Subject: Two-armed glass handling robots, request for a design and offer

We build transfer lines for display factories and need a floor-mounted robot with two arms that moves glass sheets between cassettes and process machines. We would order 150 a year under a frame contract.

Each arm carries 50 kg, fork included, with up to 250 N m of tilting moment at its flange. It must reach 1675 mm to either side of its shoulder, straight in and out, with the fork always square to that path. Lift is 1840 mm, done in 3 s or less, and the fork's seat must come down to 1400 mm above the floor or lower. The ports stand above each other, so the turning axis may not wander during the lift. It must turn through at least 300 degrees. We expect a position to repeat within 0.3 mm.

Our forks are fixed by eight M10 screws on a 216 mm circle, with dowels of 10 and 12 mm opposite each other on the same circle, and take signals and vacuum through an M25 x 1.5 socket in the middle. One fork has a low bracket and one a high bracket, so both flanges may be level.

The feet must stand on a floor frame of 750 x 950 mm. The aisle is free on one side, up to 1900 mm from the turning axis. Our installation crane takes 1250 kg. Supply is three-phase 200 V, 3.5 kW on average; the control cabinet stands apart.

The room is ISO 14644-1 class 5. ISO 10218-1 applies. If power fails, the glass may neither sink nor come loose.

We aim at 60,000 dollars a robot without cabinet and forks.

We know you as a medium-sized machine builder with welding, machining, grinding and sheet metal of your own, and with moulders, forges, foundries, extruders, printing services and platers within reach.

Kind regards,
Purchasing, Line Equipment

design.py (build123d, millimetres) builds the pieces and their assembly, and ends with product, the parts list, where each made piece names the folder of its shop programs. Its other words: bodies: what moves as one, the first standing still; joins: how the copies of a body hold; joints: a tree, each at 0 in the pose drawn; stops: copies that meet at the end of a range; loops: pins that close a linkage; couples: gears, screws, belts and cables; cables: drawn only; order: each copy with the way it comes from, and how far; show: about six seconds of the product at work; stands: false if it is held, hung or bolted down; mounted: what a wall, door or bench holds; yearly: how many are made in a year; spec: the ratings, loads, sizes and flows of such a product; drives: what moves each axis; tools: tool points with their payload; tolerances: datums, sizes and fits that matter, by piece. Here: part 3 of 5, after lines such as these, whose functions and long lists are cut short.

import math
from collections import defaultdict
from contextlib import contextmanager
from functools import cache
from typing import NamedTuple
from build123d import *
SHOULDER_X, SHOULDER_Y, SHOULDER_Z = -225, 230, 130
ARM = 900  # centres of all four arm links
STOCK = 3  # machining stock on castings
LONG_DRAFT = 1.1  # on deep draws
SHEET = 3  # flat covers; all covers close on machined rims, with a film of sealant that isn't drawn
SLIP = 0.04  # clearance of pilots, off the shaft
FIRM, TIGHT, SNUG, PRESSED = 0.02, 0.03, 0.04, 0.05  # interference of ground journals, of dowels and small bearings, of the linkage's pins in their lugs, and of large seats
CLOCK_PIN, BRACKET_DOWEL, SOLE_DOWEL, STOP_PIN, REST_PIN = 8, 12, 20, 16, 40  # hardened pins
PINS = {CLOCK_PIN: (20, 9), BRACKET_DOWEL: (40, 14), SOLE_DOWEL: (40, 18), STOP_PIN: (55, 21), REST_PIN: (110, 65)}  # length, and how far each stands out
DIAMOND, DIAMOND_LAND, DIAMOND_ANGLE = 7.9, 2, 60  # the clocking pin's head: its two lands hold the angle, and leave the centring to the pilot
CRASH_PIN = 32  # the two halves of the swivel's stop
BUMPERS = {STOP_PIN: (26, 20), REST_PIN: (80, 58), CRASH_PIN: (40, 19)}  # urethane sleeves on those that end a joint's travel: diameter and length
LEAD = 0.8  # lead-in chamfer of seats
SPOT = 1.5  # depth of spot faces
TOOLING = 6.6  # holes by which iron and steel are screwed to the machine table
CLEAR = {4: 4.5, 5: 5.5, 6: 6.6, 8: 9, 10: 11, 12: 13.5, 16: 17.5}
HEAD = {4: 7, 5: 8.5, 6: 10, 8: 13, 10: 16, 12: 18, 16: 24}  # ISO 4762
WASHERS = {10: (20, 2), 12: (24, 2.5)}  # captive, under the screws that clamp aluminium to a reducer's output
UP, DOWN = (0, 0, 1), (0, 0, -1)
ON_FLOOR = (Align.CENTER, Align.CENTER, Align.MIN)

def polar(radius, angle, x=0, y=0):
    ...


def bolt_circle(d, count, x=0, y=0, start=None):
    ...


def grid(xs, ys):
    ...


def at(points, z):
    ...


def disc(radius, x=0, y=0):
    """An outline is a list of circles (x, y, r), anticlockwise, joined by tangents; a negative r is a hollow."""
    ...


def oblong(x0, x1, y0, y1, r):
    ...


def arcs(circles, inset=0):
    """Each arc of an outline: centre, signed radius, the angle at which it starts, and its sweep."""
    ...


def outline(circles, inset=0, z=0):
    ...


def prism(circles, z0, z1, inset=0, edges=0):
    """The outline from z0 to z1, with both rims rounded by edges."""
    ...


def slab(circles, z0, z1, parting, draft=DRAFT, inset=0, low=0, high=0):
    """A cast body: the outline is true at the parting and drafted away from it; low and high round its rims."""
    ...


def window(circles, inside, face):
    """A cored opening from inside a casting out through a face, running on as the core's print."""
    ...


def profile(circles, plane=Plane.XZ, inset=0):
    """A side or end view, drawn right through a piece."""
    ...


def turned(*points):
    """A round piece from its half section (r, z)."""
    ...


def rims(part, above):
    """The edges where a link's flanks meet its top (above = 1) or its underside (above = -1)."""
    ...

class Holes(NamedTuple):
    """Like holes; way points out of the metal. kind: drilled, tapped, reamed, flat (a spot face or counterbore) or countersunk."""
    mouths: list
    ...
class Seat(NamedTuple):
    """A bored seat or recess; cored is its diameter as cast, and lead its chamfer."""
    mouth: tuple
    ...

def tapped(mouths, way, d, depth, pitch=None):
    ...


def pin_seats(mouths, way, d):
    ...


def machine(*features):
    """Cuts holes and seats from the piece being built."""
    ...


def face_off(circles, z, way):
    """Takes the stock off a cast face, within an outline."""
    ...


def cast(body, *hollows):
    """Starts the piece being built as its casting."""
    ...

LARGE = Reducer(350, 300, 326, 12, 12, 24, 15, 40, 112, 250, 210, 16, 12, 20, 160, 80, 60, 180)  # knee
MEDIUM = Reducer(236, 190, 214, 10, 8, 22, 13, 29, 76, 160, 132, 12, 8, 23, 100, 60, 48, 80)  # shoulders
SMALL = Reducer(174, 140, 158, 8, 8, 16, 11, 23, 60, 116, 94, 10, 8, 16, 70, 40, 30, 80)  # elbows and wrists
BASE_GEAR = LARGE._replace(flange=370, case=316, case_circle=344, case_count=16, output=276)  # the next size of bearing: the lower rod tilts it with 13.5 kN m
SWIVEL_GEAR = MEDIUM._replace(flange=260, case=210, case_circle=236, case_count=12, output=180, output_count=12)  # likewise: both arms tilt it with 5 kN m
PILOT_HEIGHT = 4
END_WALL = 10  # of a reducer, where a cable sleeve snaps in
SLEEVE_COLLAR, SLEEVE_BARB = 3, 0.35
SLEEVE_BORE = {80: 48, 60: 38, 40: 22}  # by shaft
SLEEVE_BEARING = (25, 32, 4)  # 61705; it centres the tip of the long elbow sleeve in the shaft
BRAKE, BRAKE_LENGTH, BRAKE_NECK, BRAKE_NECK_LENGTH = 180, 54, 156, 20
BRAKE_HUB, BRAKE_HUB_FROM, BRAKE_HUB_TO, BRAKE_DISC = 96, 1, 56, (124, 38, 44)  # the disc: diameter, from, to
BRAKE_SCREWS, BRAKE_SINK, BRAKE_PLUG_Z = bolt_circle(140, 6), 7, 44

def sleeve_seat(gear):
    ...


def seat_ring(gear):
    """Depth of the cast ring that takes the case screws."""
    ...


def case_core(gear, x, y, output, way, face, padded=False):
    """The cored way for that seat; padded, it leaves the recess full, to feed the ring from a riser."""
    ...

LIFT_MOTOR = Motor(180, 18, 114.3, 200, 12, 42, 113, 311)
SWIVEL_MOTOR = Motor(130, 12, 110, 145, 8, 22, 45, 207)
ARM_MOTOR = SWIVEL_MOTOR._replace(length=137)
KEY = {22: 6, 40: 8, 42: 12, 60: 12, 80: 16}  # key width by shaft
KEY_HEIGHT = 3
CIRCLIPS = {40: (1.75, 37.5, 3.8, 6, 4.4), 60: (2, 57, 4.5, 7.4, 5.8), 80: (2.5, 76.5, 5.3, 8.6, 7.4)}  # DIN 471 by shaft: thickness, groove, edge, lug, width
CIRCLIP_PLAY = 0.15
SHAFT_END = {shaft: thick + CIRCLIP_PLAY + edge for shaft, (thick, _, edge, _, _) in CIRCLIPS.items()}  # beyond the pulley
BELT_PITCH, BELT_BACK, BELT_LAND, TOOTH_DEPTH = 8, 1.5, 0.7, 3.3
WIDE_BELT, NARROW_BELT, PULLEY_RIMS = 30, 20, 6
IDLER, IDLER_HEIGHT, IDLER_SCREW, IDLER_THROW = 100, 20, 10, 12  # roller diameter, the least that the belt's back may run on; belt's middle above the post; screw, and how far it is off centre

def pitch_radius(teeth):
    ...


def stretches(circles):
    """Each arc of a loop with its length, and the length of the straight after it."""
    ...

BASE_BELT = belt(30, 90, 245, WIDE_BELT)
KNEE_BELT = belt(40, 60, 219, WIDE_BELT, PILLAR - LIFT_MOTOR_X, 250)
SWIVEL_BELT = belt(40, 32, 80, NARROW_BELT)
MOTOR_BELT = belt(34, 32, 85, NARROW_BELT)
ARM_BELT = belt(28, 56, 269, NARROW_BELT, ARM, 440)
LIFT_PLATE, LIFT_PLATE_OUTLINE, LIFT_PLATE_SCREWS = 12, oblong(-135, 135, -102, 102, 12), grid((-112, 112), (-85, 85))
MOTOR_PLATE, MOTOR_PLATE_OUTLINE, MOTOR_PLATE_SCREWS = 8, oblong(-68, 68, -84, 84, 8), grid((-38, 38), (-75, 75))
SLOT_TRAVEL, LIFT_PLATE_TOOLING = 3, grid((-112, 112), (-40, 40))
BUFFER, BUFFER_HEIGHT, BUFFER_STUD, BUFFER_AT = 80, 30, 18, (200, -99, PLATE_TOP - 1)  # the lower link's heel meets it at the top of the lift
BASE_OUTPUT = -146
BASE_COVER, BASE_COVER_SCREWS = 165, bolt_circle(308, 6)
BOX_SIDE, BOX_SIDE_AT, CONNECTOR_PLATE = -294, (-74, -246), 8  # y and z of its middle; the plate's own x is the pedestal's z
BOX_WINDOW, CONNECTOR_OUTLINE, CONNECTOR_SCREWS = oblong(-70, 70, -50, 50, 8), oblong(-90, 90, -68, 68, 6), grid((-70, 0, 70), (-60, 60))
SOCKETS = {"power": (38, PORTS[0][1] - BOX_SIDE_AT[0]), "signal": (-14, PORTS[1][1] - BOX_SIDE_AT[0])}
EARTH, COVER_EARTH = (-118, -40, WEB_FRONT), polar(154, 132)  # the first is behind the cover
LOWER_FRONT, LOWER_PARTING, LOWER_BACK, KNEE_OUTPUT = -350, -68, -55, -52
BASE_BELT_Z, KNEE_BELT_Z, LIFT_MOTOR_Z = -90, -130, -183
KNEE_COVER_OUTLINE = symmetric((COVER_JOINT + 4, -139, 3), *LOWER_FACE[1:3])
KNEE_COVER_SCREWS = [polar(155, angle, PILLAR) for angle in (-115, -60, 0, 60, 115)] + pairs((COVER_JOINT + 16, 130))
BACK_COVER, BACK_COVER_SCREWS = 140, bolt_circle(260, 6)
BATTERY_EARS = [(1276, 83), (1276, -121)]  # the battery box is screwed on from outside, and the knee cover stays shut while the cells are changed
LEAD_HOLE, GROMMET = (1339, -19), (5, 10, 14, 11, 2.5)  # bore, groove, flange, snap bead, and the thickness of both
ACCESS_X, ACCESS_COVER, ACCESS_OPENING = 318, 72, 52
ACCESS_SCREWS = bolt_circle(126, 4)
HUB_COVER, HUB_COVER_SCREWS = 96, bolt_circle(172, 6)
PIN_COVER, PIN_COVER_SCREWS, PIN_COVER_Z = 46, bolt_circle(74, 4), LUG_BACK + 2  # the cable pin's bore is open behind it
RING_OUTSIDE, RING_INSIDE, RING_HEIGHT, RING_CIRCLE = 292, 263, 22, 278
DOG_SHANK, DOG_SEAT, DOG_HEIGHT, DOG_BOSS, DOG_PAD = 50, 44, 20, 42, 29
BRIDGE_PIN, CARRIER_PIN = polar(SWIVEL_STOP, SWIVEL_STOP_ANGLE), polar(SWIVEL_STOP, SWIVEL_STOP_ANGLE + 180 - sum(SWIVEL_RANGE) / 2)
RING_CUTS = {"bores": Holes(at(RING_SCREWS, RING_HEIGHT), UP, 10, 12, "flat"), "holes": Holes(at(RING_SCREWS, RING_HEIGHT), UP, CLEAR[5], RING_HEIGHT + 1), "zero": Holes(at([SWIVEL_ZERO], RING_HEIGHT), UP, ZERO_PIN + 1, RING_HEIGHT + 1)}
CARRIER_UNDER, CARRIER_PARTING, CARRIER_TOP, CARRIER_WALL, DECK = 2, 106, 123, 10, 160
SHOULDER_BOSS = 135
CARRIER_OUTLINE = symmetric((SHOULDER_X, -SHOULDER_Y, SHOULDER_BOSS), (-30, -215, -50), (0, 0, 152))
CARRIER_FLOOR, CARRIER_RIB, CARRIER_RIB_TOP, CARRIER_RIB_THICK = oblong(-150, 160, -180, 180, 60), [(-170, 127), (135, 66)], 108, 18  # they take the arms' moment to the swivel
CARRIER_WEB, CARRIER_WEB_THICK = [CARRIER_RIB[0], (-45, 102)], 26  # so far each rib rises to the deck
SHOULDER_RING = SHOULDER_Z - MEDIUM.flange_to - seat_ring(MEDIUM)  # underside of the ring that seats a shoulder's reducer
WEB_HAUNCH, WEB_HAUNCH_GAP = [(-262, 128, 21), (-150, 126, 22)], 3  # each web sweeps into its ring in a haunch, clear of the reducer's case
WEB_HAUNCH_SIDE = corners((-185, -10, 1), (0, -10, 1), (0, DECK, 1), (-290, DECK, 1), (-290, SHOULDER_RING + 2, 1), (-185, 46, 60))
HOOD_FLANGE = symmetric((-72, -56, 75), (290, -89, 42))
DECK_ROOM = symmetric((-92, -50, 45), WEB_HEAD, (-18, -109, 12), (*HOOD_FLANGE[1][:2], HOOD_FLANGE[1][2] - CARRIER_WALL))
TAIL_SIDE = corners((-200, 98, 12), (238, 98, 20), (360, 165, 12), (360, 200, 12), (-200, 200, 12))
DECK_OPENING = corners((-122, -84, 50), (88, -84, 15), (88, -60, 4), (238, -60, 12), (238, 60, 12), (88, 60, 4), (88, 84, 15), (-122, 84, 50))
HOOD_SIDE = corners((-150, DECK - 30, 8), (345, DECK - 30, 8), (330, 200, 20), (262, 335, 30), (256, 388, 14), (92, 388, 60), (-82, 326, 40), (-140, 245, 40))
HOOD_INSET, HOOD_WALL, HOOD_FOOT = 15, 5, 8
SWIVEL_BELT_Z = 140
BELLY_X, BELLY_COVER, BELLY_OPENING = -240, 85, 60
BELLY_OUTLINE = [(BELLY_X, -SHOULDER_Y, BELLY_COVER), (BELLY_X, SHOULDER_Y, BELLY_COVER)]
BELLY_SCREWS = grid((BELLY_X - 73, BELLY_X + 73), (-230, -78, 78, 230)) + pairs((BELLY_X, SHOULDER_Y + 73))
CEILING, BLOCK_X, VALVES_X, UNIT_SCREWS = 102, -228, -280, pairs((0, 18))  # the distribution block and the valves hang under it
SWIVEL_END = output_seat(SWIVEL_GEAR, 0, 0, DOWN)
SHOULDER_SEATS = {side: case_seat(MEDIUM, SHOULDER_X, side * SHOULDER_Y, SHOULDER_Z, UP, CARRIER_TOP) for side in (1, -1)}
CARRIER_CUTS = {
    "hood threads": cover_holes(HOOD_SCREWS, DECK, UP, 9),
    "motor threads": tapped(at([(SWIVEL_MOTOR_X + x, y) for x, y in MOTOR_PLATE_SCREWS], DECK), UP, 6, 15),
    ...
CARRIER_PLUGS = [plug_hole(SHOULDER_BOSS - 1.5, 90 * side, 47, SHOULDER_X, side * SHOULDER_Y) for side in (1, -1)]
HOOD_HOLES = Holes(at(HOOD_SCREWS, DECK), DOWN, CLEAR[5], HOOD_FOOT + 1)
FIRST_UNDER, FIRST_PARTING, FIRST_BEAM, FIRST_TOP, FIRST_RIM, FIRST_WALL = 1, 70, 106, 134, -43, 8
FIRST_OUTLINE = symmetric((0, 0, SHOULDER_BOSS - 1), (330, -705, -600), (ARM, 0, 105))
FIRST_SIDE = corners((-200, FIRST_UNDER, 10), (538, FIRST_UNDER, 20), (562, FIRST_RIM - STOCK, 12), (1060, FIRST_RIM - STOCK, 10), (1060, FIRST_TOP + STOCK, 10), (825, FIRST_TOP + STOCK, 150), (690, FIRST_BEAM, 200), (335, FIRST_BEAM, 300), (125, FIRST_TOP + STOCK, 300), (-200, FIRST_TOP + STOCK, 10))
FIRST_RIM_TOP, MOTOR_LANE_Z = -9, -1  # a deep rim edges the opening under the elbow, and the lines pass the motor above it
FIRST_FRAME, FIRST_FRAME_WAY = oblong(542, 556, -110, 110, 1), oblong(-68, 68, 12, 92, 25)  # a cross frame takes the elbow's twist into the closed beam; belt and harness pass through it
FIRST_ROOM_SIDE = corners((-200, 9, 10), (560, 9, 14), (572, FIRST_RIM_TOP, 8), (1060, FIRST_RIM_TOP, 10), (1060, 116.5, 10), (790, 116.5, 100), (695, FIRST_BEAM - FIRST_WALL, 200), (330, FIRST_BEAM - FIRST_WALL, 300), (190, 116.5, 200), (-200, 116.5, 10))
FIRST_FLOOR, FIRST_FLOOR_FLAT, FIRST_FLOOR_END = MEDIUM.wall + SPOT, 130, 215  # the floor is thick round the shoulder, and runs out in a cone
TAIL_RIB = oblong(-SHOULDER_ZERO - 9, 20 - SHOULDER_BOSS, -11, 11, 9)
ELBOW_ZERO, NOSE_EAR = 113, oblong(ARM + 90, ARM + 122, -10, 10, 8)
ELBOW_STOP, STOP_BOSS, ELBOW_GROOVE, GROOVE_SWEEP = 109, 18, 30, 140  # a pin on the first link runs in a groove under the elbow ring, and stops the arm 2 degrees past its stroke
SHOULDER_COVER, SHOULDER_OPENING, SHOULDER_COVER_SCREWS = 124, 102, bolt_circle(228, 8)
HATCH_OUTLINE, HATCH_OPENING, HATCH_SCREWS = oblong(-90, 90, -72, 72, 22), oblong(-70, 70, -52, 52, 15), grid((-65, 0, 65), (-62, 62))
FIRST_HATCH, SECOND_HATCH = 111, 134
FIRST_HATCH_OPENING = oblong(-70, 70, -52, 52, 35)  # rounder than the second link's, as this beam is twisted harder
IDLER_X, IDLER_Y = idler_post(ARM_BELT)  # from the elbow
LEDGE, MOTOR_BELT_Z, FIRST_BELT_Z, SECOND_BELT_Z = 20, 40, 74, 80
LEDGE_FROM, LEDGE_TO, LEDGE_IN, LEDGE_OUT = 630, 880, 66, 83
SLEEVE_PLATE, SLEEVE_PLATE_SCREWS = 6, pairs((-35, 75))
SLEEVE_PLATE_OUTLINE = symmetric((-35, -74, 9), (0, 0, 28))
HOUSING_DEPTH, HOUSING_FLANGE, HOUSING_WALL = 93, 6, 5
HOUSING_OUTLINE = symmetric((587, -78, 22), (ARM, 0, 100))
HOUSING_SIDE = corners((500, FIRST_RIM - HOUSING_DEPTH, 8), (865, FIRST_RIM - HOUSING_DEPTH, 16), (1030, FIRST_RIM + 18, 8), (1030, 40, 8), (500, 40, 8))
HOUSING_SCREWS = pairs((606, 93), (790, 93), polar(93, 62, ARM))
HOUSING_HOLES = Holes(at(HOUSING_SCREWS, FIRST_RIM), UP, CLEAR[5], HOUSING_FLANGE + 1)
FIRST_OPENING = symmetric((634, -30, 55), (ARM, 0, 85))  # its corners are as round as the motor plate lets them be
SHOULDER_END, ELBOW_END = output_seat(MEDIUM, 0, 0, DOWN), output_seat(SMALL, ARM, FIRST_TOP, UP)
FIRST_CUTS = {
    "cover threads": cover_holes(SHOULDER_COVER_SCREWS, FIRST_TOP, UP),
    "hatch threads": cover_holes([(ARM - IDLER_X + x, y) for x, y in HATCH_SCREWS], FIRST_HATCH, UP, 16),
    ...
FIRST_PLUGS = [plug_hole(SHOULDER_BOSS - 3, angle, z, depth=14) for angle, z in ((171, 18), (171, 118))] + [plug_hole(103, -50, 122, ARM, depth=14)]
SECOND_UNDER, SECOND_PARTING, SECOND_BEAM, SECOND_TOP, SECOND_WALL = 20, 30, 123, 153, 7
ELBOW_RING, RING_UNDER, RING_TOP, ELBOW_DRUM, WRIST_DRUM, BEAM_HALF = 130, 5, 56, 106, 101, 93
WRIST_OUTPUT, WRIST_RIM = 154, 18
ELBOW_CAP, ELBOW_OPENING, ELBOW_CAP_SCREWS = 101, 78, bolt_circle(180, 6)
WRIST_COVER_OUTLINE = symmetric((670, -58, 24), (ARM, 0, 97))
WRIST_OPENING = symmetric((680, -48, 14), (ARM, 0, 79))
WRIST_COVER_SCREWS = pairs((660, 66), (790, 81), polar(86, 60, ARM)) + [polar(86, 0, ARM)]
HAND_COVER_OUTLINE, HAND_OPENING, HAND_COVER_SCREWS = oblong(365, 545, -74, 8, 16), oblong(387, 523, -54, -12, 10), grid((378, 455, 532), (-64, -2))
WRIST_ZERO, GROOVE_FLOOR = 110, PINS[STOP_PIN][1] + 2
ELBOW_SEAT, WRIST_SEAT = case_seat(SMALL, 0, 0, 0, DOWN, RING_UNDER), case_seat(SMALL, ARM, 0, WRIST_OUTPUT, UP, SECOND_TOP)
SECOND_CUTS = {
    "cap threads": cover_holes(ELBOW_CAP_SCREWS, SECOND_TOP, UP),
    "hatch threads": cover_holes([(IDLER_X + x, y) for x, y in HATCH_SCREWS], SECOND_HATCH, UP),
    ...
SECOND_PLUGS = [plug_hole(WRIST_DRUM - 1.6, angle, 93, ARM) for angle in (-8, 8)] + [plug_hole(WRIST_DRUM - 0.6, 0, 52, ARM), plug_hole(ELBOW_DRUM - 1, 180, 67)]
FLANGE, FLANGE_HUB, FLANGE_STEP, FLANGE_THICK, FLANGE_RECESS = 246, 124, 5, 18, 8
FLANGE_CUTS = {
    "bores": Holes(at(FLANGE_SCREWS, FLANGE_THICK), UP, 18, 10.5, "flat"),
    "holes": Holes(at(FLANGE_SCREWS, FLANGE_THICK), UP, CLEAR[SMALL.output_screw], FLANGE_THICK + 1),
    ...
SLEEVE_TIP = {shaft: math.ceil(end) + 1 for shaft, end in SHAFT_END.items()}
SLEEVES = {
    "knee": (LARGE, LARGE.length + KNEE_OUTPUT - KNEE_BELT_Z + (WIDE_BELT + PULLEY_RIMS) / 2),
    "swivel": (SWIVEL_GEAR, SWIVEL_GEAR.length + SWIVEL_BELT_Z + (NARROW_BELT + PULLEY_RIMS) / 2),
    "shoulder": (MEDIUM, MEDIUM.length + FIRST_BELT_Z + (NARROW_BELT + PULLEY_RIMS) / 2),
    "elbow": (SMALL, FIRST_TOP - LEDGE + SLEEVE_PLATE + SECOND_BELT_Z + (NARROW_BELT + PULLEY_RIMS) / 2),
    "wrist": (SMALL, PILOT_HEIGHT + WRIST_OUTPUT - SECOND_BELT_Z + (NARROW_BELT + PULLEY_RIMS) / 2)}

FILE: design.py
def stop_dog_section():
    """From the carrier's underside, downward."""
    r, shank = CRASH_PIN / 2, (DOG_SHANK + PRESSED) / 2
    return [(0, DOG_HEIGHT), (r - 1, DOG_HEIGHT), (r, DOG_HEIGHT - 1), (r, 0), (shank - 1, 0), (shank, -1), (shank, 2 - DOG_SEAT), (shank - 1, -DOG_SEAT), (0, -DOG_SEAT)]


def make_stop_dog():
    return turned(*stop_dog_section())


# ================================================================ head
def swivel_ring_section():
    return [(RING_INSIDE / 2, 0), (RING_OUTSIDE / 2, 0), (RING_OUTSIDE / 2, RING_HEIGHT - 1), (RING_OUTSIDE / 2 - 1, RING_HEIGHT), (RING_INSIDE / 2, RING_HEIGHT)]


def make_swivel_ring():
    with BuildPart() as ring:
        add(turned(*swivel_ring_section()))
        machine(*RING_CUTS.values())
    return ring.part


@cache
def carrier_body():
    with BuildPart() as body:
        add(slab(HOOD_FLANGE, 90, DECK + STOCK, CARRIER_PARTING, inset=-2))
        add(profile(TAIL_SIDE), mode=Mode.INTERSECT)
        add(slab(CARRIER_OUTLINE, CARRIER_UNDER, CARRIER_TOP, CARRIER_PARTING, low=16, high=6))
        for pad in (disc(SWIVEL_GEAR.output / 2 + 3), BELLY_OUTLINE, disc(DOG_PAD, *CARRIER_PIN)):
            add(slab(pad, -STOCK, CARRIER_UNDER, CARRIER_UNDER, 5, -1))
    return body.part


def web_haunch():
    with BuildPart() as rib:
        add(prism(WEB_HAUNCH, 0, CARRIER_TOP))
        add(profile(WEB_HAUNCH_SIDE), mode=Mode.INTERSECT)
        add(prism(disc(MEDIUM.case / 2 + WEB_HAUNCH_GAP, SHOULDER_X, SHOULDER_Y), 0, CARRIER_TOP), mode=Mode.SUBTRACT)
    return rib.part


@cache
def carrier_hollows():
    with BuildPart() as room:
        add(prism(CARRIER_OUTLINE, CARRIER_UNDER + CARRIER_WALL, CARRIER_TOP - CARRIER_WALL, CARRIER_WALL + 2, 8))
        add(prism(CARRIER_FLOOR, 0, SWIVEL_GEAR.wall + SPOT), mode=Mode.SUBTRACT)
        add(prism(disc(DOG_BOSS, *CARRIER_PIN), 0, DOG_SEAT + 6), mode=Mode.SUBTRACT)
        for side in (1, -1):
            for ends, thick in ((CARRIER_RIB, CARRIER_RIB_THICK), (CARRIER_WEB, CARRIER_WEB_THICK)):
                add(prism([(x, side * y, thick / 2) for x, y in ends], 0, CARRIER_TOP), mode=Mode.SUBTRACT)
        add(prism(DECK_ROOM, CARRIER_RIB_TOP, DECK - 12, edges=6) & profile(TAIL_SIDE, inset=CARRIER_WALL - 1))
        add(prism(oblong(VALVES_X - 26, BLOCK_X + 82, -140, 140, 8), CEILING, CARRIER_TOP), mode=Mode.SUBTRACT)
        for side in (1, -1):
            add(prism(disc(SHOULDER_BOSS - 3, SHOULDER_X, side * SHOULDER_Y), SHOULDER_RING, CARRIER_TOP), mode=Mode.SUBTRACT)
        add(web_haunch(), mode=Mode.SUBTRACT)
        add(web_haunch().mirror(Plane.XZ), mode=Mode.SUBTRACT)
    belly = [(x, y, BELLY_OPENING) for x, y, _ in BELLY_OUTLINE]
    return (room.part, window(DECK_OPENING, 120, DECK), window(belly, 16, 0), window(disc(MEDIUM.pilot / 2 - STOCK - 1), 30, 0),
            *[case_core(MEDIUM, SHOULDER_X, side * SHOULDER_Y, SHOULDER_Z, UP, CARRIER_TOP, padded=True) for side in (1, -1)])


def make_carrier():
    with BuildPart() as carrier:
        cast(carrier_body(), *carrier_hollows())
        face_off(disc(500), 0, DOWN)
        face_off(disc(500), DECK, UP)
        machine(*SWIVEL_END.values(), *[cut for seat in SHOULDER_SEATS.values() for cut in seat.values()], *CARRIER_CUTS.values(), *CARRIER_PLUGS)
    return carrier.part


def hood_shell(wall, edges):
    with BuildPart() as shell:
        add(slab(HOOD_FLANGE, DECK - STOCK, 400, DECK, inset=HOOD_INSET + wall))
        add(profile(HOOD_SIDE, inset=wall), mode=Mode.INTERSECT)
        fillet(rims(shell.part, 1), edges)
    return shell.part


@cache
def hood_body():
    with BuildPart() as body:
        add(hood_shell(0, 10))
        add(slab(HOOD_FLANGE, DECK - STOCK, DECK + HOOD_FOOT, DECK - STOCK, 3))
    return body.part


@cache
def hood_hollows():
    return hood_shell(HOOD_WALL, 5), window([(x, y, r - HOOD_INSET - HOOD_WALL - 1) for x, y, r in HOOD_FLANGE], DECK, DECK - STOCK)


def make_hood():
    with BuildPart() as hood:
        cast(hood_body(), *hood_hollows())
        split(bisect_by=Plane.XY.offset(DECK))
        machine(HOOD_HOLES)
    return hood.part


# ================================================================ arms
def hatch(shape, x):
    return [(x + a, b, r) for a, b, r in shape]


@cache
def first_link_body():
    with BuildPart() as body:
        add(slab(FIRST_OUTLINE, FIRST_RIM - 10, FIRST_TOP + 10, FIRST_PARTING, 2))
        add(profile(FIRST_SIDE), mode=Mode.INTERSECT)
        fillet(rims(body.part, 1), 12)
        fillet(rims(body.part, -1), 6)
        add(slab(disc(MEDIUM.output / 2 + 4), -STOCK, FIRST_UNDER, FIRST_UNDER, 5))
        add(slab(hatch(HATCH_OUTLINE, ARM - IDLER_X), FIRST_BEAM - 2, FIRST_HATCH + STOCK, FIRST_BEAM - 2, 5, -2))
        add(slab(disc(STOP_BOSS, ARM - ELBOW_STOP), FIRST_TOP - 14, FIRST_TOP + STOCK, FIRST_TOP - 14, 5))
        add(slab(TAIL_RIB, FIRST_UNDER, FIRST_TOP + STOCK, FIRST_PARTING, LONG_DRAFT))
        add(slab(NOSE_EAR, FIRST_PARTING, FIRST_TOP + STOCK, FIRST_PARTING, LONG_DRAFT))
    return body.part


@cache
def first_link_hollows():
    with BuildPart() as room:
        add(slab(FIRST_OUTLINE, FIRST_RIM, FIRST_TOP, FIRST_PARTING, 2, FIRST_WALL))
        add(profile(FIRST_ROOM_SIDE), mode=Mode.INTERSECT)
        fillet(rims(room.part, 1) + rims(room.part, -1), 5)
        add(turned((0, 0), (FIRST_FLOOR_END, 0), (FIRST_FLOOR_END, FIRST_WALL), (FIRST_FLOOR_FLAT, FIRST_FLOOR), (0, FIRST_FLOOR)), mode=Mode.SUBTRACT)
        add(prism(disc(STOP_BOSS, ARM - ELBOW_STOP), FIRST_TOP - 42, FIRST_TOP), mode=Mode.SUBTRACT)
        add(slab(disc(14, ARM - IDLER_X, -IDLER_Y), 0, FIRST_BELT_Z - IDLER_HEIGHT + STOCK, FIRST_BELT_Z - IDLER_HEIGHT, -4), mode=Mode.SUBTRACT)
        add(prism(FIRST_FRAME, 0, FIRST_BEAM) - profile(FIRST_FRAME_WAY, Plane.YZ), mode=Mode.SUBTRACT)
        for side in (1, -1):  # ledges for the motor plate
            add(prism(oblong(LEDGE_FROM, LEDGE_TO, *sorted((side * LEDGE_IN, side * LEDGE_OUT)), 6), LEDGE - STOCK, LEDGE + 3), mode=Mode.SUBTRACT)
            add(prism(oblong(LEDGE_FROM, LEDGE_TO, *sorted((side * LEDGE_IN, side * 110)), 6), LEDGE + 3, LEDGE + 12), mode=Mode.SUBTRACT)
    return (room.part, window(disc(SHOULDER_OPENING), 110, FIRST_TOP), window(hatch(FIRST_HATCH_OPENING, ARM - IDLER_X), 88, FIRST_HATCH), window(FIRST_OPENING, FIRST_RIM_TOP + 4, FIRST_RIM),
            window(disc(MEDIUM.pilot / 2 - STOCK - 1), 30, 0), window(disc(SMALL.pilot / 2 - STOCK - 1, ARM), 112, FIRST_TOP))


def make_first_link():
    with BuildPart() as link:
        cast(first_link_body(), *first_link_hollows())
        face_off(oblong(-200, 1100, -200, 200, 1), FIRST_TOP, UP)
        face_off(oblong(500, 1100, -200, 200, 1), FIRST_RIM, DOWN)
        face_off(disc(95), 0, DOWN)
        face_off(hatch(oblong(-95, 95, -80, 80, 1), ARM - IDLER_X), FIRST_HATCH, UP)
        face_off(oblong(LEDGE_FROM - 2, LEDGE_TO + 2, -LEDGE_OUT - 1, LEDGE_OUT + 1, 1), LEDGE, DOWN)
        machine(*SHOULDER_END.values(), *ELBOW_END.values(), *FIRST_CUTS.values(), *FIRST_PLUGS)
    return link.part


def housing_shell(wall, edges):
    with BuildPart() as shell:
        add(slab(HOUSING_OUTLINE, FIRST_RIM - HOUSING_DEPTH - 5, FIRST_RIM + STOCK, FIRST_RIM + STOCK, 2, 5 + wall))
        add(profile(HOUSING_SIDE, inset=wall), mode=Mode.INTERSECT)
        fillet(rims(shell.part, -1), edges)
    return shell.part


@cache
def elbow_housing_body():
    under = FIRST_RIM - HOUSING_FLANGE
    with BuildPart() as body:
        add(housing_shell(0, 8))
        for x, y in HOUSING_SCREWS:  # flutes for the screw heads
            add(slab(disc(6, x, y), FIRST_RIM - HOUSING_DEPTH - 5, under, under, -2), mode=Mode.SUBTRACT)
        add(slab(HOUSING_OUTLINE, under, FIRST_RIM + STOCK, FIRST_RIM + STOCK, 3))
    return body.part


@cache
def elbow_housing_hollows():
    with BuildPart() as room:
        add(housing_shell(HOUSING_WALL, 4))
        for x, y in HOUSING_SCREWS:
            add(slab(disc(11, x, y), FIRST_RIM - HOUSING_DEPTH, FIRST_RIM + STOCK, FIRST_RIM + STOCK, -2), mode=Mode.SUBTRACT)
    return room.part, window(oblong(600, ARM + 20, -65, 65, 20), FIRST_RIM, FIRST_RIM + STOCK)


def make_elbow_housing():
    with BuildPart() as housing:
        cast(elbow_housing_body(), *elbow_housing_hollows())
        split(bisect_by=Plane.XY.offset(FIRST_RIM), keep=Keep.BOTTOM)
        machine(HOUSING_HOLES)
    return housing.part


@cache
def second_link_body():
    with BuildPart() as body:
        add(slab([(0, 0, BEAM_HALF), (ARM, 0, BEAM_HALF)], SECOND_UNDER, SECOND_BEAM, SECOND_PARTING, low=5, high=16))
        add(slab(disc(ELBOW_RING), RING_UNDER, RING_TOP, SECOND_PARTING, low=3, high=6))
        add(slab(disc(ELBOW_DRUM), SECOND_PARTING, SECOND_TOP + STOCK, SECOND_PARTING))
        add(slab(disc(WRIST_DRUM, ARM), SECOND_UNDER, SECOND_TOP, SECOND_PARTING, high=2))
        add(slab(disc(12, ARM - WRIST_ZERO), SECOND_BEAM - 4, SECOND_TOP, SECOND_BEAM - 4, 3))
        for pad in (WRIST_COVER_OUTLINE, HAND_COVER_OUTLINE):
            add(slab(pad, WRIST_RIM - STOCK, SECOND_PARTING, SECOND_PARTING, 3, -1))
        add(slab(hatch(HATCH_OUTLINE, IDLER_X), SECOND_BEAM - 4, SECOND_HATCH + STOCK, SECOND_BEAM - 4, 5, -2))
    return body.part


@cache
def second_link_hollows():
    elbow_ring, wrist_ring = SMALL.flange_to + seat_ring(SMALL), WRIST_OUTPUT - SMALL.flange_to - seat_ring(SMALL)
    with BuildPart() as room:
        add(slab([(0, 0, BEAM_HALF), (ARM, 0, BEAM_HALF)], SECOND_UNDER + SECOND_WALL, SECOND_BEAM - SECOND_WALL, SECOND_UNDER + SECOND_WALL, inset=SECOND_WALL, low=4, high=9))
        add(prism(disc(ELBOW_DRUM - 14), elbow_ring, SECOND_TOP - 17, edges=4))
        add(prism(disc(WRIST_DRUM - 12, ARM), WRIST_RIM + 9, wrist_ring))
        add(prism(disc(ELBOW_DRUM - 4), 0, elbow_ring), mode=Mode.SUBTRACT)
        add(prism(disc(WRIST_DRUM - 4, ARM), wrist_ring, SECOND_TOP), mode=Mode.SUBTRACT)
        add(prism(WRIST_COVER_OUTLINE, 0, WRIST_RIM + 9), mode=Mode.SUBTRACT)
        add(prism(HAND_COVER_OUTLINE, 0, WRIST_RIM + 16), mode=Mode.SUBTRACT)
        add(prism(disc(ELBOW_RING + 2), 0, GROOVE_FLOOR + 10), mode=Mode.SUBTRACT)
        add(slab(disc(14, IDLER_X, IDLER_Y), SECOND_UNDER, SECOND_BELT_Z - IDLER_HEIGHT + STOCK, SECOND_BELT_Z - IDLER_HEIGHT, -4), mode=Mode.SUBTRACT)
    return (room.part, window(disc(ELBOW_OPENING), 130, SECOND_TOP), window(hatch(HATCH_OPENING, IDLER_X), 110, SECOND_HATCH), window(WRIST_OPENING, 40, WRIST_RIM), window(HAND_OPENING, 40, WRIST_RIM),
            case_core(SMALL, 0, 0, 0, DOWN, RING_UNDER), case_core(SMALL, ARM, 0, WRIST_OUTPUT, UP, SECOND_TOP))


def make_second_link():
    with BuildPart() as link:
        cast(second_link_body(), *second_link_hollows())
        face_off(disc(ELBOW_RING), SECOND_TOP, UP)
        face_off(hatch(oblong(-95, 95, -80, 80, 1), IDLER_X), SECOND_HATCH, UP)
        face_off(oblong(300, 1100, -200, 200, 1), WRIST_RIM, DOWN)
        with BuildSketch():
            SlotArc(Edge.make_three_point_arc(*[polar(ELBOW_STOP, angle) for angle in (-GROOVE_SWEEP, 0, GROOVE_SWEEP)]), ELBOW_GROOVE)
        extrude(amount=GROOVE_FLOOR, dir=UP, mode=Mode.SUBTRACT)
        machine(*ELBOW_SEAT.values(), *WRIST_SEAT.values(), *SECOND_CUTS.values(), *SECOND_PLUGS)
    return link.part


def fork_flange_section():
    rim, hub, pilot = FLANGE / 2, FLANGE_HUB / 2, SMALL.pilot / 2
    return [(0, FLANGE_RECESS), (pilot, FLANGE_RECESS), (pilot, LEAD), (pilot + LEAD, 0), (hub, 0), (hub, FLANGE_STEP), (rim - 1, FLANGE_STEP), (rim, FLANGE_STEP + 1), (rim, FLANGE_THICK - 1), (rim - 1, FLANGE_THICK), (0, FLANGE_THICK)]


def make_fork_flange():
    with BuildPart() as flange:
        add(turned(*fork_flange_section()))
        machine(*FLANGE_CUTS.values())
    return flange.part


def sleeve_section(name):
    """It is pushed into its wall until the barb springs out behind."""
    gear, reach = SLEEVES[name]
    bore, seat, length = SLEEVE_BORE[gear.shaft] / 2, sleeve_seat(gear) / 2 + 0.02, reach + SLEEVE_TIP[gear.shaft]
    wall, tip = (SLEEVE_PLATE if name == "elbow" else END_WALL) + 0.2, (SLEEVE_BEARING[0] + TIGHT) / 2 if name == "elbow" else seat - 0.5
    journal = [(seat - 0.5, reach), (tip, reach + 1)] if name == "elbow" else []
    return [(bore, -SLEEVE_COLLAR), (seat + 3, -SLEEVE_COLLAR), (seat + 3, 0), (seat, 0), (seat, wall), (seat + SLEEVE_BARB, wall), (seat + SLEEVE_BARB, wall + 1), (seat - 0.5, wall + 4), *journal, (tip, length - 0.5), (tip - 0.5, length), (bore, length)]


def make_knee_sleeve():
    return turned(*sleeve_section("knee"))


def make_swivel_sleeve():
    return turned(*sleeve_section("swivel"))


def make_shoulder_sleeve():
    return turned(*sleeve_section("shoulder"))


def make_elbow_sleeve():
    return turned(*sleeve_section("elbow"))


def make_wrist_sleeve():
    return turned(*sleeve_section("wrist"))


# ================================================================ flat covers and plates
def holes_of(points, d):
    return [disc(d / 2, x, y) for x, y in points]


def slots_of(points, d):
    return [[(x - SLOT_TRAVEL, y, d / 2), (x + SLOT_TRAVEL, y, d / 2)] for x, y in points]


# Outline, cut-outs and thickness of each
FLATS = {
    "base cover": (disc(BASE_COVER), holes_of(BASE_COVER_SCREWS, CLEAR[5]) + holes_of([COVER_EARTH], CLEAR[6]), SHEET),
    "knee cover": (KNEE_COVER_OUTLINE, holes_of(KNEE_COVER_SCREWS + BATTERY_EARS, CLEAR[5]) + holes_of([LEAD_HOLE], GROMMET[1]), SHEET),
    "back cover": (disc(BACK_COVER), holes_of(BACK_COVER_SCREWS, CLEAR[5]), SHEET),
    "access cover": (disc(ACCESS_COVER), holes_of(ACCESS_SCREWS, CLEAR[5]), SHEET),
    "belly cover": (BELLY_OUTLINE, holes_of(BELLY_SCREWS, CLEAR[5]), SHEET),
    "shoulder cover": (disc(SHOULDER_COVER), holes_of(SHOULDER_COVER_SCREWS, CLEAR[5]), SHEET),
    "hatch": (HATCH_OUTLINE, holes_of(HATCH_SCREWS, CLEAR[5]), SHEET),
    "elbow cap": (disc(ELBOW_CAP), holes_of(ELBOW_CAP_SCREWS, CLEAR[5]), SHEET),
    "wrist cover": (WRIST_COVER_OUTLINE, holes_of(WRIST_COVER_SCREWS, CLEAR[5]), SHEET),
    "hand cover": (HAND_COVER_OUTLINE, holes_of(HAND_COVER_SCREWS, CLEAR[5]), SHEET),
    "hub cover": (disc(HUB_COVER), holes_of(HUB_COVER_SCREWS, CLEAR[5]), SHEET),
    "pin cover": (disc(PIN_COVER), holes_of(PIN_COVER_SCREWS, CLEAR[5]), SHEET),
    "lift motor plate": (LIFT_PLATE_OUTLINE, slots_of(LIFT_PLATE_SCREWS, CLEAR[10]), LIFT_PLATE),
    "motor plate": (MOTOR_PLATE_OUTLINE, slots_of(MOTOR_PLATE_SCREWS, CLEAR[6]), MOTOR_PLATE),
    "connector plate": (CONNECTOR_OUTLINE, [], CONNECTOR_PLATE),
    "sleeve plate": (SLEEVE_PLATE_OUTLINE, holes_of(SLEEVE_PLATE_SCREWS, CLEAR[6]), SLEEVE_PLATE)}


def motor_cuts(motor, thick):
    return {"pilot": Seat((0, 0, 0), DOWN, motor.pilot, thick + 1, motor.pilot - 4, LEAD), "threads": tapped(at(bolt_circle(motor.circle, 4), 0), DOWN, motor.screw, thick + 1)}

PLATE_CUTS = {"lift motor plate": {**motor_cuts(LIFT_MOTOR, LIFT_PLATE), "tooling": Holes(at(LIFT_PLATE_TOOLING, 0), DOWN, TOOLING, LIFT_PLATE + 1)}, "motor plate": motor_cuts(ARM_MOTOR, MOTOR_PLATE), "sleeve plate": {"pilot": Seat((0, 0, 0), DOWN, sleeve_seat(SMALL), SLEEVE_PLATE + 1, sleeve_seat(SMALL) - 2, LEAD)},
              "connector plate": {"screws": Holes(at(CONNECTOR_SCREWS, CONNECTOR_PLATE), UP, CLEAR[5], CONNECTOR_PLATE + 1),
                                  **{name: tapped(at([SOCKETS[name]], CONNECTOR_PLATE), UP, d, CONNECTOR_PLATE + 1, 1.5) for name, d in (("power", 50), ("signal", 25))}}}


def flat(name):
    shape, cutouts, thick = FLATS[name]
    with BuildPart() as plate:
        with BuildSketch():
            add(outline(shape))
            add([outline(cutout) for cutout in cutouts], mode=Mode.SUBTRACT)
        extrude(amount=thick)
        machine(*PLATE_CUTS.get(name, {}).values())
    return plate.part


def make_base_cover():
    return flat("base cover")


def make_knee_cover():
    return flat("knee cover")


def make_back_cover():
    return flat("back cover")


def make_access_cover():
    return flat("access cover")


def make_belly_cover():
    return flat("belly cover")


def make_shoulder_cover():
    return flat("shoulder cover")


def make_hatch():
    return flat("hatch")


def make_elbow_cap():
    return flat("elbow cap")


def make_wrist_cover():
    return flat("wrist cover")


def make_hand_cover():
    return flat("hand cover")


def make_hub_cover():
    return flat("hub cover")


def make_pin_cover():
    return flat("pin cover")


def make_lift_motor_plate():
    return flat("lift motor plate")


def make_motor_plate():
    return flat("motor plate")


def make_connector_plate():
    return flat("connector plate")


def make_sleeve_plate():
    return flat("sleeve plate")


# ================================================================ bought pieces
RUNNING = 0.05  # gap between the parts of a unit
# Toothed pulleys: teeth, belt width, bore, hub
PULLEYS = {
    "Base drive pulley": (BASE_BELT.first, WIDE_BELT, LIFT_MOTOR.shaft, BASE_BELT_Z - KNEE_BELT_Z - WIDE_BELT - PULLEY_RIMS),
    "Knee drive pulley": (KNEE_BELT.first, WIDE_BELT, LIFT_MOTOR.shaft, 0),
    "Base pulley": (BASE_BELT.second, WIDE_BELT, LARGE.shaft, 0),
    "Knee pulley": (KNEE_BELT.second, WIDE_BELT, LARGE.shaft, 0),
    "Swivel pulley": (SWIVEL_BELT.first, NARROW_BELT, MEDIUM.shaft, 0),
    "Motor pulley": (MOTOR_BELT.second, NARROW_BELT, ARM_MOTOR.shaft, 0),
    "Arm drive pulley": (MOTOR_BELT.first, NARROW_BELT, SMALL.shaft, FIRST_BELT_Z - MOTOR_BELT_Z - NARROW_BELT - PULLEY_RIMS),
    "Elbow pulley": (ARM_BELT.first, NARROW_BELT, SMALL.shaft, 0),
    "Shoulder pulley": (ARM_BELT.second, NARROW_BELT, MEDIUM.shaft, 0),
    "Wrist pulley": (ARM_BELT.second, NARROW_BELT, SMALL.shaft, 0)}
BELTS = {"Base belt": BASE_BELT, "Knee belt": KNEE_BELT, "Swivel belt": SWIVEL_BELT, "Motor belt": MOTOR_BELT, "Arm belt": ARM_BELT}
# One pulley of each belt has a single flange, below (-1) or above (1), so that it slides into the belt, which is never prised over a rim
ONE_FLANGE = {"Base pulley": 1, "Knee pulley": 1, "Swivel pulley": 1, "Arm drive pulley": 1, "Wrist pulley": 1, "Shoulder pulley": -1}


def stub(width, *belts):
    """Root and tip of a shaft's end that carries the pulleys of these belts."""
    half = math.copysign((width + PULLEY_RIMS) / 2, belts[0])
    return belts[0] - half, belts[-1] + half


# Reducers: size, and the keyed ends of the input shaft, from the output face; those in front of it are negative
REDUCERS = {
    "Base": (BASE_GEAR, [stub(WIDE_BELT, BASE_OUTPUT - BASE_BELT_Z), (BASE_GEAR.length + BRAKE_HUB_FROM, BASE_GEAR.length + BRAKE_HUB_TO)]),
    "Knee": (LARGE, [(-PILOT_HEIGHT - BRAKE_HUB_FROM, stub(WIDE_BELT, KNEE_BELT_Z - KNEE_OUTPUT)[1])]),
    "Swivel": (SWIVEL_GEAR, [stub(NARROW_BELT, -SWIVEL_BELT_Z)]),
    "Shoulder": (MEDIUM, [stub(NARROW_BELT, -FIRST_BELT_Z)]),
    "Elbow": (SMALL, [stub(NARROW_BELT, FIRST_BELT_Z - FIRST_TOP, MOTOR_BELT_Z - FIRST_TOP), stub(NARROW_BELT, SECOND_BELT_Z)]),
    "Wrist": (SMALL, [stub(NARROW_BELT, WRIST_OUTPUT - SECOND_BELT_Z)])}
BRAKE_THREADS = {("Base", "case"): Holes(at(BRAKE_SCREWS, BASE_GEAR.length), UP, 6, END_WALL), ("Knee", "output"): Holes(at(BRAKE_SCREWS, -PILOT_HEIGHT), DOWN, 6, 12)}
SLEEVE_BEARING_Z = REDUCERS["Elbow"][1][1][1] + SHAFT_END[SMALL.shaft] - SLEEVE_BEARING[2]
OUTPUT_SCREW, CASE_SCREW = {16: 40, 12: 45, 10: 35}, {12: 45, 10: 35, 8: 25}  # lengths, by thread
MOTOR_SCREW = {12: 30, 8: 20}
RACE, SHAFT_SHOULDER = 12, 3
# Servo motors: size, shoulder of the shaft, and the power and encoder plugs (y, z), which point along x
MOTORS = {
    "Lift": (LIFT_MOTOR, KNEE_BELT_Z - LIFT_MOTOR_Z - (WIDE_BELT + PULLEY_RIMS) / 2, [(0, -232), (0, -289)]),
    "Swivel": (SWIVEL_MOTOR, DECK + MOTOR_PLATE - SWIVEL_BELT_Z - (NARROW_BELT + PULLEY_RIMS) / 2, [(-22, -85), (22, -125)]),
    "Arm": (ARM_MOTOR, MOTOR_BELT_Z - LEDGE + MOTOR_PLATE - (NARROW_BELT + PULLEY_RIMS) / 2, [(10, -55), (22, -108)])}
PLUG_REACH = 20
GLAND, POWER_GLAND_SIZE, FITTING = (25, 34, 34, 12, 20), (40, 48, 34, 12, 26), (12, 17, 16, 9, 8)  # thread, body, its height, thread's length, bore
POWER_SOCKET, SIGNAL_SOCKET, FORK_SOCKET = (50, 58, 40, 12, 0), (25, 36, 26, 12, 0), (25, 32, 5, 9, 0)
# The lines, by diameter
LINES = {"main": 22, "lift": 16, "trunk": 16, "swivel": 11, "arm": 9, "main signals": 11, "trunk signals": 9, "lift encoder": 7, "encoder": 6, "fork signals": 6, "valves": 5,
         "brake": 6, "battery": 4, "earth": 5, "tube": 8, "fork tube": 6}
TRUNK_LANES = {"trunk signals": -14, "trunk": 0, "tube": 13.5, "earth": 20.5}  # side by side through knee, head pin and swivel
PLUG_LENGTH, PLUG_SHELL = 9, 8  # a plug is so much thicker than its line
COUPLING = (50, 164, 44)
COUPLING_PLUGS = {-1: {"main": -64, "lift": -32, "lift encoder": 0, "tube": 32, "main signals": 64},  # y of each in the link, toward the motor
                  1: {"battery": -64, "trunk signals": -32, "trunk": 0, "tube": 28, "earth": 48, "brake": 68}}  # and toward the knee
BLOCK, VALVES = (56, 90, 72), (36, 56, 88)
# Diameter and length of the plugs in the carrier. They stand 12 apart, and each has 25 or more to be drawn off, from the belly's opening
BLOCK_PLUGS = {"trunk": (36, 40), "swivel": (28, 36), "arm": (24, 32), "trunk signals": (22, 28), "encoder": (16, 25), "fork signals": (16, 25), "valves": (14, 25), "tube": (16, 12), "fork tube": (14, 12)}
BLOCK_FRONT_PLUGS = {"trunk": (8, -22), "trunk signals": (-33, -18), "swivel": (-20, -57), "encoder": (30, -57)}  # y and z
BLOCK_SIDE_PLUGS = {"arm": (15, -54), "encoder": (7, -20), "fork signals": (-18, -56)}  # x and z
BLOCK_VALVE_PLUG, VALVE_PLUG, VALVE_INLET, VALVE_OUTLET = (-20, -20), (-5, -20), (18, -80), (0, -72)  # the two ends of the valves' lead, on the near sides; y and z; x and z
CLAMPS = {"Trunk clamp": (47, 17), "Arm clamp": (31, 10), "Fork clamp": (14, 7)}  # the bundle in each tie
CLAMP_BASE, CLAMP_THREAD = 12, 11
TERMINAL, TERMINAL_WASHER = (12, 1, 13, 26.5, 5.6), 1.6  # ring, its thickness, from the stud to the barrel and to its end, barrel
HEAD_SHIM, KNEE_SHIM = (80, 100), (100, 120)
PIN_PIECES = {CLOCK_PIN: "Clocking pin", BRACKET_DOWEL: "Dowel", SOLE_DOWEL: "Sole dowel", STOP_PIN: "Stop pin", REST_PIN: "Rest pin"}
BUMPER_PIECES = {STOP_PIN: "Stop bumper", REST_PIN: "Rest bumper", CRASH_PIN: "Dog bumper"}
SET_SCREW = (6, 8)


def hexagon_socket(across, z, depth):
    with BuildSketch(Plane.XY.offset(z)) as socket:
        RegularPolygon(across / 2, 6, major_radius=False)
    return extrude(socket.sketch, amount=-depth, mode=Mode.PRIVATE)


def make_screw(standard, d, length):
    r, key = d / 2, {2.9: 1.5, 5: 4, 6: 5, 8: 6, 10: 8, 12: 10, 16: 14}[d]
    tip = [(0, -length), (r - 0.6, -length), (r, 0.6 - length)]
    if standard == "ISO4762":
        head, top = [(r, 0), (HEAD[d] / 2, 0), (HEAD[d] / 2, 0.9 * d), (HEAD[d] / 2 - 0.08 * d, d)], d
    elif standard == "ISO10644":
        washer, thick = WASHERS[d]
        tip = [(radius, z + thick) for radius, z in tip]
        head, top = [(r, 0), (washer / 2, 0), (washer / 2, thick), (HEAD[d] / 2, thick), (HEAD[d] / 2, thick + 0.9 * d), (HEAD[d] / 2 - 0.08 * d, thick + d)], thick + d
    elif standard == "ISO7380":
        head, top, key = [(r, 0), (0.95 * d, 0), (0.95 * d, 0.08 * d), (0.75 * d, 0.33 * d), (0.38 * d, 0.55 * d)], 0.55 * d, key - 1
    elif standard == "ISO10642":
        head, top, key = [(r, -0.62 * d), (1.12 * d, 0)], 0, key - 1
    elif standard == "ISO4026":
        head, top, key = [(r, 0)], 0, key - 2
    else:
        tip, head, top = [(0, -length), (0.3, -length), (r, 0.8 * d - length)], [(r, 0), (2.75, 0), (2.75, 1.3), (1.8, 2.4)], 2.4
    with BuildPart() as screw:
        add(turned(*tip, *head, (0, top)))
        add(hexagon_socket(key, top, 0.4 * d), mode=Mode.SUBTRACT)
    return screw.part


def make_dowel(d):
    r, length = d / 2, PINS[d][0]
    return turned((0, 0), (r - 0.6, 0), (r, 2), (r, length - 1), (r - 1, length), (0, length))


def make_clocking_pin():
    """A diamond pin: the shank is pressed in with x along its joint's radius, and the head is relieved that way."""
    (length, out), r, head, slope = PINS[CLOCK_PIN], CLOCK_PIN / 2, DIAMOND / 2, math.tan(math.radians(DIAMOND_ANGLE / 2))
    apex = math.sqrt(head ** 2 - (DIAMOND_LAND / 2) ** 2) + DIAMOND_LAND / 2 / slope
    with BuildPart() as pin:
        add(turned((0, 0), (r - 0.6, 0), (r, 2), (r, length - out), (head, length - out), (head, length - 1), (head - 1, length), (0, length)))
        with BuildSketch(Plane.XY.offset(length - out)):
            Circle(r)
            Polygon((apex * slope, 0), (0, apex), (-apex * slope, 0), (0, -apex), mode=Mode.SUBTRACT)
        extrude(amount=out, mode=Mode.SUBTRACT)
    return pin.part


def make_bumper(d):
    """Its bore is 3 % under its pin."""
    bore, (outside, length) = round(0.97 * d, 1) / 2, BUMPERS[d]
    return turned((bore + 0.5, 0), (outside / 2, 0), (outside / 2, length - 1), (outside / 2 - 1, length), (bore, length), (bore, 0.5))


def make_heel_buffer():
    r = BUFFER / 2
    return turned((0, -BUFFER_STUD), (5.4, -BUFFER_STUD), (6, 0.6 - BUFFER_STUD), (6, 0), (r, 0), (r, BUFFER_HEIGHT - 3), (r - 3, BUFFER_HEIGHT), (0, BUFFER_HEIGHT))


def make_ring(bore, outside, thick):
    """A washer or a pack of shims."""
    return turned((bore / 2 + SLIP, 0), (outside / 2 - SLIP, 0), (outside / 2 - SLIP, thick), (bore / 2 + SLIP, thick))


def make_circlip(shaft):
    thick, groove, _, lug, width = CIRCLIPS[shaft]
    r, gap = groove / 2, shaft / 10
    with BuildPart() as clip:
        with BuildSketch():
            with Locations((0, 0.2 * width)):
                Circle(r + 0.8 * width)
            Rectangle(gap + 10, r + lug, align=(Align.CENTER, Align.MAX))
            Circle(r + lug, mode=Mode.INTERSECT)
            Circle(r, mode=Mode.SUBTRACT)
            Rectangle(gap, r + lug, align=(Align.CENTER, Align.MAX), mode=Mode.SUBTRACT)
            with Locations(*grid((-gap / 2 - 2.5, gap / 2 + 2.5), (-r - lug / 2,))):
                Circle(1.25, mode=Mode.SUBTRACT)
        extrude(amount=thick)
    return clip.part


def output_holes(gear):
    return Holes(at(bolt_circle(gear.output_circle, gear.output_count), 0), DOWN, gear.output_screw, OUTPUT_SCREW[gear.output_screw] - gear.wall + 6)


def reducer_threads(joint, part):
    return [output_holes(REDUCERS[joint][0])] * (part == "output") + [holes for where, holes in BRAKE_THREADS.items() if where == (joint, part)]


def clock_seat(gear, part):
    return pin_seats([(gear.case_circle / 2, 0, gear.flange_to)], UP, CLOCK_PIN) if part == "case" else pin_seats([(gear.output_circle / 2, 0, 0)], DOWN, CLOCK_PIN)


def make_reducer_case(joint):
    gear, stubs = REDUCERS[joint]
    inner, seat, back = gear.output / 2 + RUNNING, (gear.case - SLIP) / 2, gear.length - END_WALL
    hole = gear.shaft / 2 + SHAFT_SHOULDER + RUNNING if stubs[-1][0] > 0 else sleeve_seat(gear) / 2
    race = [(inner, gear.flange_from + RACE + RUNNING), (inner + 6, gear.flange_from + RACE + RUNNING), (inner + 6, gear.flange_from - RUNNING), (inner, gear.flange_from - RUNNING)]
    with BuildPart() as case:
        add(turned((inner, 2), (seat, 2), (seat, gear.flange_from), (gear.flange / 2, gear.flange_from), (gear.flange / 2, gear.flange_to), (seat, gear.flange_to), (seat, gear.length - 1), (seat - 1, gear.length), (hole, gear.length), (hole, back), (inner, back), *race))
        machine(Holes(at(bolt_circle(gear.case_circle, gear.case_count), gear.flange_to), UP, CLEAR[gear.case_screw], gear.flange_to), clock_seat(gear, "case"), *reducer_threads(joint, "case"))
    return case.part


def make_reducer_output(joint):
    gear, stubs = REDUCERS[joint]
    outer, pilot, bore, back = gear.output / 2, (gear.pilot - SLIP) / 2, gear.shaft / 2 + SHAFT_SHOULDER + RUNNING, gear.length - END_WALL - RUNNING
    front = [(bore, -PILOT_HEIGHT)] if stubs[0][0] < 0 else [(bore, END_WALL - PILOT_HEIGHT), (sleeve_seat(gear) / 2, END_WALL - PILOT_HEIGHT), (sleeve_seat(gear) / 2, -PILOT_HEIGHT)]
    race = [(outer, gear.flange_from), (outer + 6, gear.flange_from), (outer + 6, gear.flange_from + RACE), (outer, gear.flange_from + RACE)]
    with BuildPart() as output:
        add(turned(*front, (pilot - 0.5, -PILOT_HEIGHT), (pilot, 0.5 - PILOT_HEIGHT), (pilot, 0), (outer, 0), *race, (outer, back), (bore, back), (bore, back - 4), (bore + 6, back - 4), (bore + 6, back - RACE), (bore, back - RACE)))
        machine(clock_seat(gear, "output"), *reducer_threads(joint, "output"))
    return output.part


def add_key(shaft, z0, z1):
    with Locations((shaft / 2, 0, (z0 + z1) / 2)):
        Box(2 * KEY_HEIGHT, KEY[shaft], abs(z1 - z0) - 2)


def cut_keyed_bore(shaft, length):
    Hole((shaft + SLIP / 2) / 2)
    with Locations((shaft / 2, 0)):
        Box(2 * KEY_HEIGHT + 0.4, KEY[shaft], 2 * length, mode=Mode.SUBTRACT)


def make_reducer_shaft(joint):
    gear, stubs = REDUCERS[joint]
    r, back, front, rear = gear.shaft / 2, gear.length - END_WALL - RUNNING, stubs[0][0], stubs[-1][0]
    thick, neck = CIRCLIPS[gear.shaft][:2]
    with BuildPart() as shaft:
        add(prism(disc(r + SHAFT_SHOULDER), front if front < 0 else END_WALL - PILOT_HEIGHT + RUNNING, rear if rear > 0 else back))
        add(prism(disc(r + SHAFT_SHOULDER + 6), back - RACE + RUNNING, back - 4 - RUNNING))
        for root, tip in stubs:
            way = math.copysign(1, tip - root)
            groove, end = tip + way * (thick + CIRCLIP_PLAY), tip + way * SHAFT_END[gear.shaft]
            add(turned((0, root), (r, root), (r, tip), (neck / 2, tip), (neck / 2, groove), (r, groove), (r, end - way * LEAD), (r - LEAD, end), (0, end)))
            add_key(gear.shaft, root, tip)
        Hole(gear.bore / 2)
        if joint == "Elbow":
            machine(Seat((0, 0, SLEEVE_BEARING_Z + SLEEVE_BEARING[2]), UP, SLEEVE_BEARING[1] - SLIP / 2, SLEEVE_BEARING[2], lead=0.3))
    return shaft.part


def brake_hub_section(gap=0):
    r, (rim, start, end) = BRAKE_HUB / 2 + gap, BRAKE_DISC
    return [(r, start - gap), (rim / 2 + gap, start - gap), (rim / 2 + gap, end + gap), (r, end + gap)]


def make_brake_body():
    """Its neck stands on the reducer, at z = 0; its plug points along x."""
    bore, neck, r = BRAKE_HUB / 2 + RUNNING, BRAKE_NECK / 2, BRAKE / 2
    mouths = at(BRAKE_SCREWS, BRAKE_LENGTH)
    with BuildPart() as body:
        add(turned((bore, BRAKE_LENGTH), (r - 1, BRAKE_LENGTH), (r, BRAKE_LENGTH - 1), (r, BRAKE_NECK_LENGTH), (neck, BRAKE_NECK_LENGTH), (neck, 1), (neck - 1, 0), (bore, 0), *brake_hub_section(RUNNING)))
        with Locations(Plane((r, 0, BRAKE_PLUG_Z), z_dir=(1, 0, 0))):
            Cylinder((LINES["brake"] + PLUG_SHELL) / 2, 2 * PLUG_LENGTH)
        machine(Holes(mouths, UP, CLEAR[6], BRAKE_LENGTH + 1), Holes(mouths, UP, 11, BRAKE_SINK))
    return body.part


def make_brake_hub():
    with BuildPart() as hub:
        add(turned((0, BRAKE_HUB_FROM), (BRAKE_HUB / 2, BRAKE_HUB_FROM), *brake_hub_section(), (BRAKE_HUB / 2, BRAKE_HUB_TO), (0, BRAKE_HUB_TO)))
        cut_keyed_bore(LARGE.shaft, BRAKE_HUB_TO + 1)
    return hub.part


def rotor_section(name, gap=0):
    motor, shoulder, _ = MOTORS[name]
    journal, core = motor.shaft / 2 + SHAFT_SHOULDER + gap, round(0.27 * motor.flange) + 10 * gap
    start, end = -motor.thickness - 8 + gap, -round(0.6 * motor.length) - gap
    return [(journal, shoulder), (journal, start), (core, start), (core, end), (0, end)]


def plug_tip(name):
    return MOTORS[name][0].flange / 2 + PLUG_REACH


def make_stator(name):
    motor, shoulder, plugs = MOTORS[name]
    side, pilot, cap = motor.flange / 2, (motor.pilot - SLIP) / 2, -round(0.8 * motor.length)
    with BuildPart() as stator:
        add(prism(oblong(-side, side, -side, side, 8), -motor.thickness, 0))
        add(turned((0, 5), (pilot - 0.5, 5), (pilot, 4.5), (pilot, -1), (side - 2, -1), (side - 2, cap), (52, cap), (52, 3 - motor.length), (49, -motor.length), (0, -motor.length)))
        for y, z in plugs:
            with Locations(Plane((40, y, z), z_dir=(1, 0, 0))):
                Cylinder(round(motor.flange / 12), plug_tip(name) - 40, align=ON_FLOOR)
        add(turned((0, shoulder), *rotor_section(name, RUNNING)), mode=Mode.SUBTRACT)
        machine(Holes(at(bolt_circle(motor.circle, 4), 0), UP, CLEAR[motor.screw], motor.thickness))
    return stator.part


def make_rotor(name):
    motor, shoulder, _ = MOTORS[name]
    r = motor.shaft / 2
    with BuildPart() as rotor:
        add(turned((0, motor.shaft_length), (r - 1, motor.shaft_length), (r, motor.shaft_length - 1), (r, shoulder), *rotor_section(name)))
        add_key(motor.shaft, shoulder, motor.shaft_length - 2)
    return rotor.part


def set_screw_hole(name):
    """A motor's pulley has a set screw over its key, reached between two teeth."""
    teeth, _, bore, _ = PULLEYS[name]
    return Holes([(pitch_radius(teeth), 0, 0)], (1, 0, 0), SET_SCREW[0], pitch_radius(teeth) - bore / 2 - KEY_HEIGHT) if bore not in CIRCLIPS else None


def make_pulley(name):
    """Its belt runs at z = 0, its hub lies below, and the keyway and a groove lie on x."""
    teeth, width, bore, hub = PULLEYS[name]
    r, half = pitch_radius(teeth), (width + PULLEY_RIMS) / 2
    groove = [(-3.2, BELT_LAND), (-1.7, BELT_LAND + TOOTH_DEPTH + 0.3), (1.7, BELT_LAND + TOOTH_DEPTH + 0.3), (3.2, BELT_LAND)]
    with BuildPart() as pulley:
        with BuildSketch(Plane.XY.offset(-half)):
            Polygon(*[polar(r - down, math.degrees((k * BELT_PITCH + along) / r)) for k in range(teeth) for along, down in groove], align=None)
        extrude(amount=2 * half)
        for side in [ONE_FLANGE[name]] if name in ONE_FLANGE else (-1, 1):
            add(prism(disc(r + 3), *sorted((side * half, side * (half - 2)))))
        if hub:
            add(prism(disc(bore / 2 + 9), -half - hub, -half))
        cut_keyed_bore(bore, 2 * half)
        if hole := set_screw_hole(name):
            machine(hole)
    return pulley.part


def belt_start(loop):
    """How far into its first arc a belt has its first tooth: on the far side of the first pulley."""
    _, _, r, start, _ = arcs(loop.circles)[0]
    return r * math.radians((180 - start) % 360)


def belt_phase(loop):
    """The angle at which the second pulley has a groove."""
    (_, arc, straight), ((_, _, r, start, _), _, _) = stretches(loop.circles)[:2]
    return start + math.degrees((belt_start(loop) - arc - straight) % BELT_PITCH / r)


def make_belt(name):
    loop = BELTS[name]
    runs = stretches(loop.circles)

    def along(s, out):
        s = (s + belt_start(loop)) % (loop.teeth * BELT_PITCH)
        for (x, y, r, start, sweep), arc, straight in runs:
            if s <= arc:
                return polar(r + out, start + math.degrees(s / r), x, y)
            if s <= arc + straight + 0.001:
                return polar(s - arc, start + sweep + 90, *polar(r + out, start + sweep, x, y))
            s -= arc + straight

    tooth = [(-2.7, BELT_LAND), (-1.1, BELT_LAND + TOOTH_DEPTH), (1.1, BELT_LAND + TOOTH_DEPTH), (2.7, BELT_LAND)]
    inside = Wire.make_polygon([along(k * BELT_PITCH + s, -down) for k in range(loop.teeth) for s, down in tooth])
    with BuildPart() as band:
        extrude(Face(outline(loop.circles, -BELT_BACK).outer_wire(), [inside]), amount=loop.width, dir=UP)
    return band.part


def make_idler():
    """A spanner on the hexagon swings the roller about its screw, which then clamps it; roller and bush are one piece"""
    top = 2 * IDLER_HEIGHT
    with BuildPart() as idler:
        add(prism(disc(13), 0, 2))
        add(prism(disc(IDLER / 2, -IDLER_THROW), 2, top - 2, edges=1))
        with BuildSketch(Plane.XY.offset(top - 2)):
            with Locations((-IDLER_THROW, 0)):
                RegularPolygon(23, 6, major_radius=False)
        extrude(amount=4)
        Hole(CLEAR[IDLER_SCREW] / 2)
    return idler.part


def make_cup(bearing):
    """The outer ring of a taper roller bearing, its back at z = 0."""
    slope = math.tan(math.radians(bearing.raceway))
    with BuildPart() as cup:
        Cylinder(bearing.outside / 2, bearing.cup_width, align=ON_FLOOR)
        fillet(cup.edges().filter_by(GeomType.CIRCLE).sort_by(Axis.Z)[0], bearing.cup_corner)
        Cone(0.04 - bearing.apex * slope, 0.04 + (bearing.cup_width - bearing.apex) * slope, bearing.cup_width, align=ON_FLOOR, mode=Mode.SUBTRACT)
    return cup.part
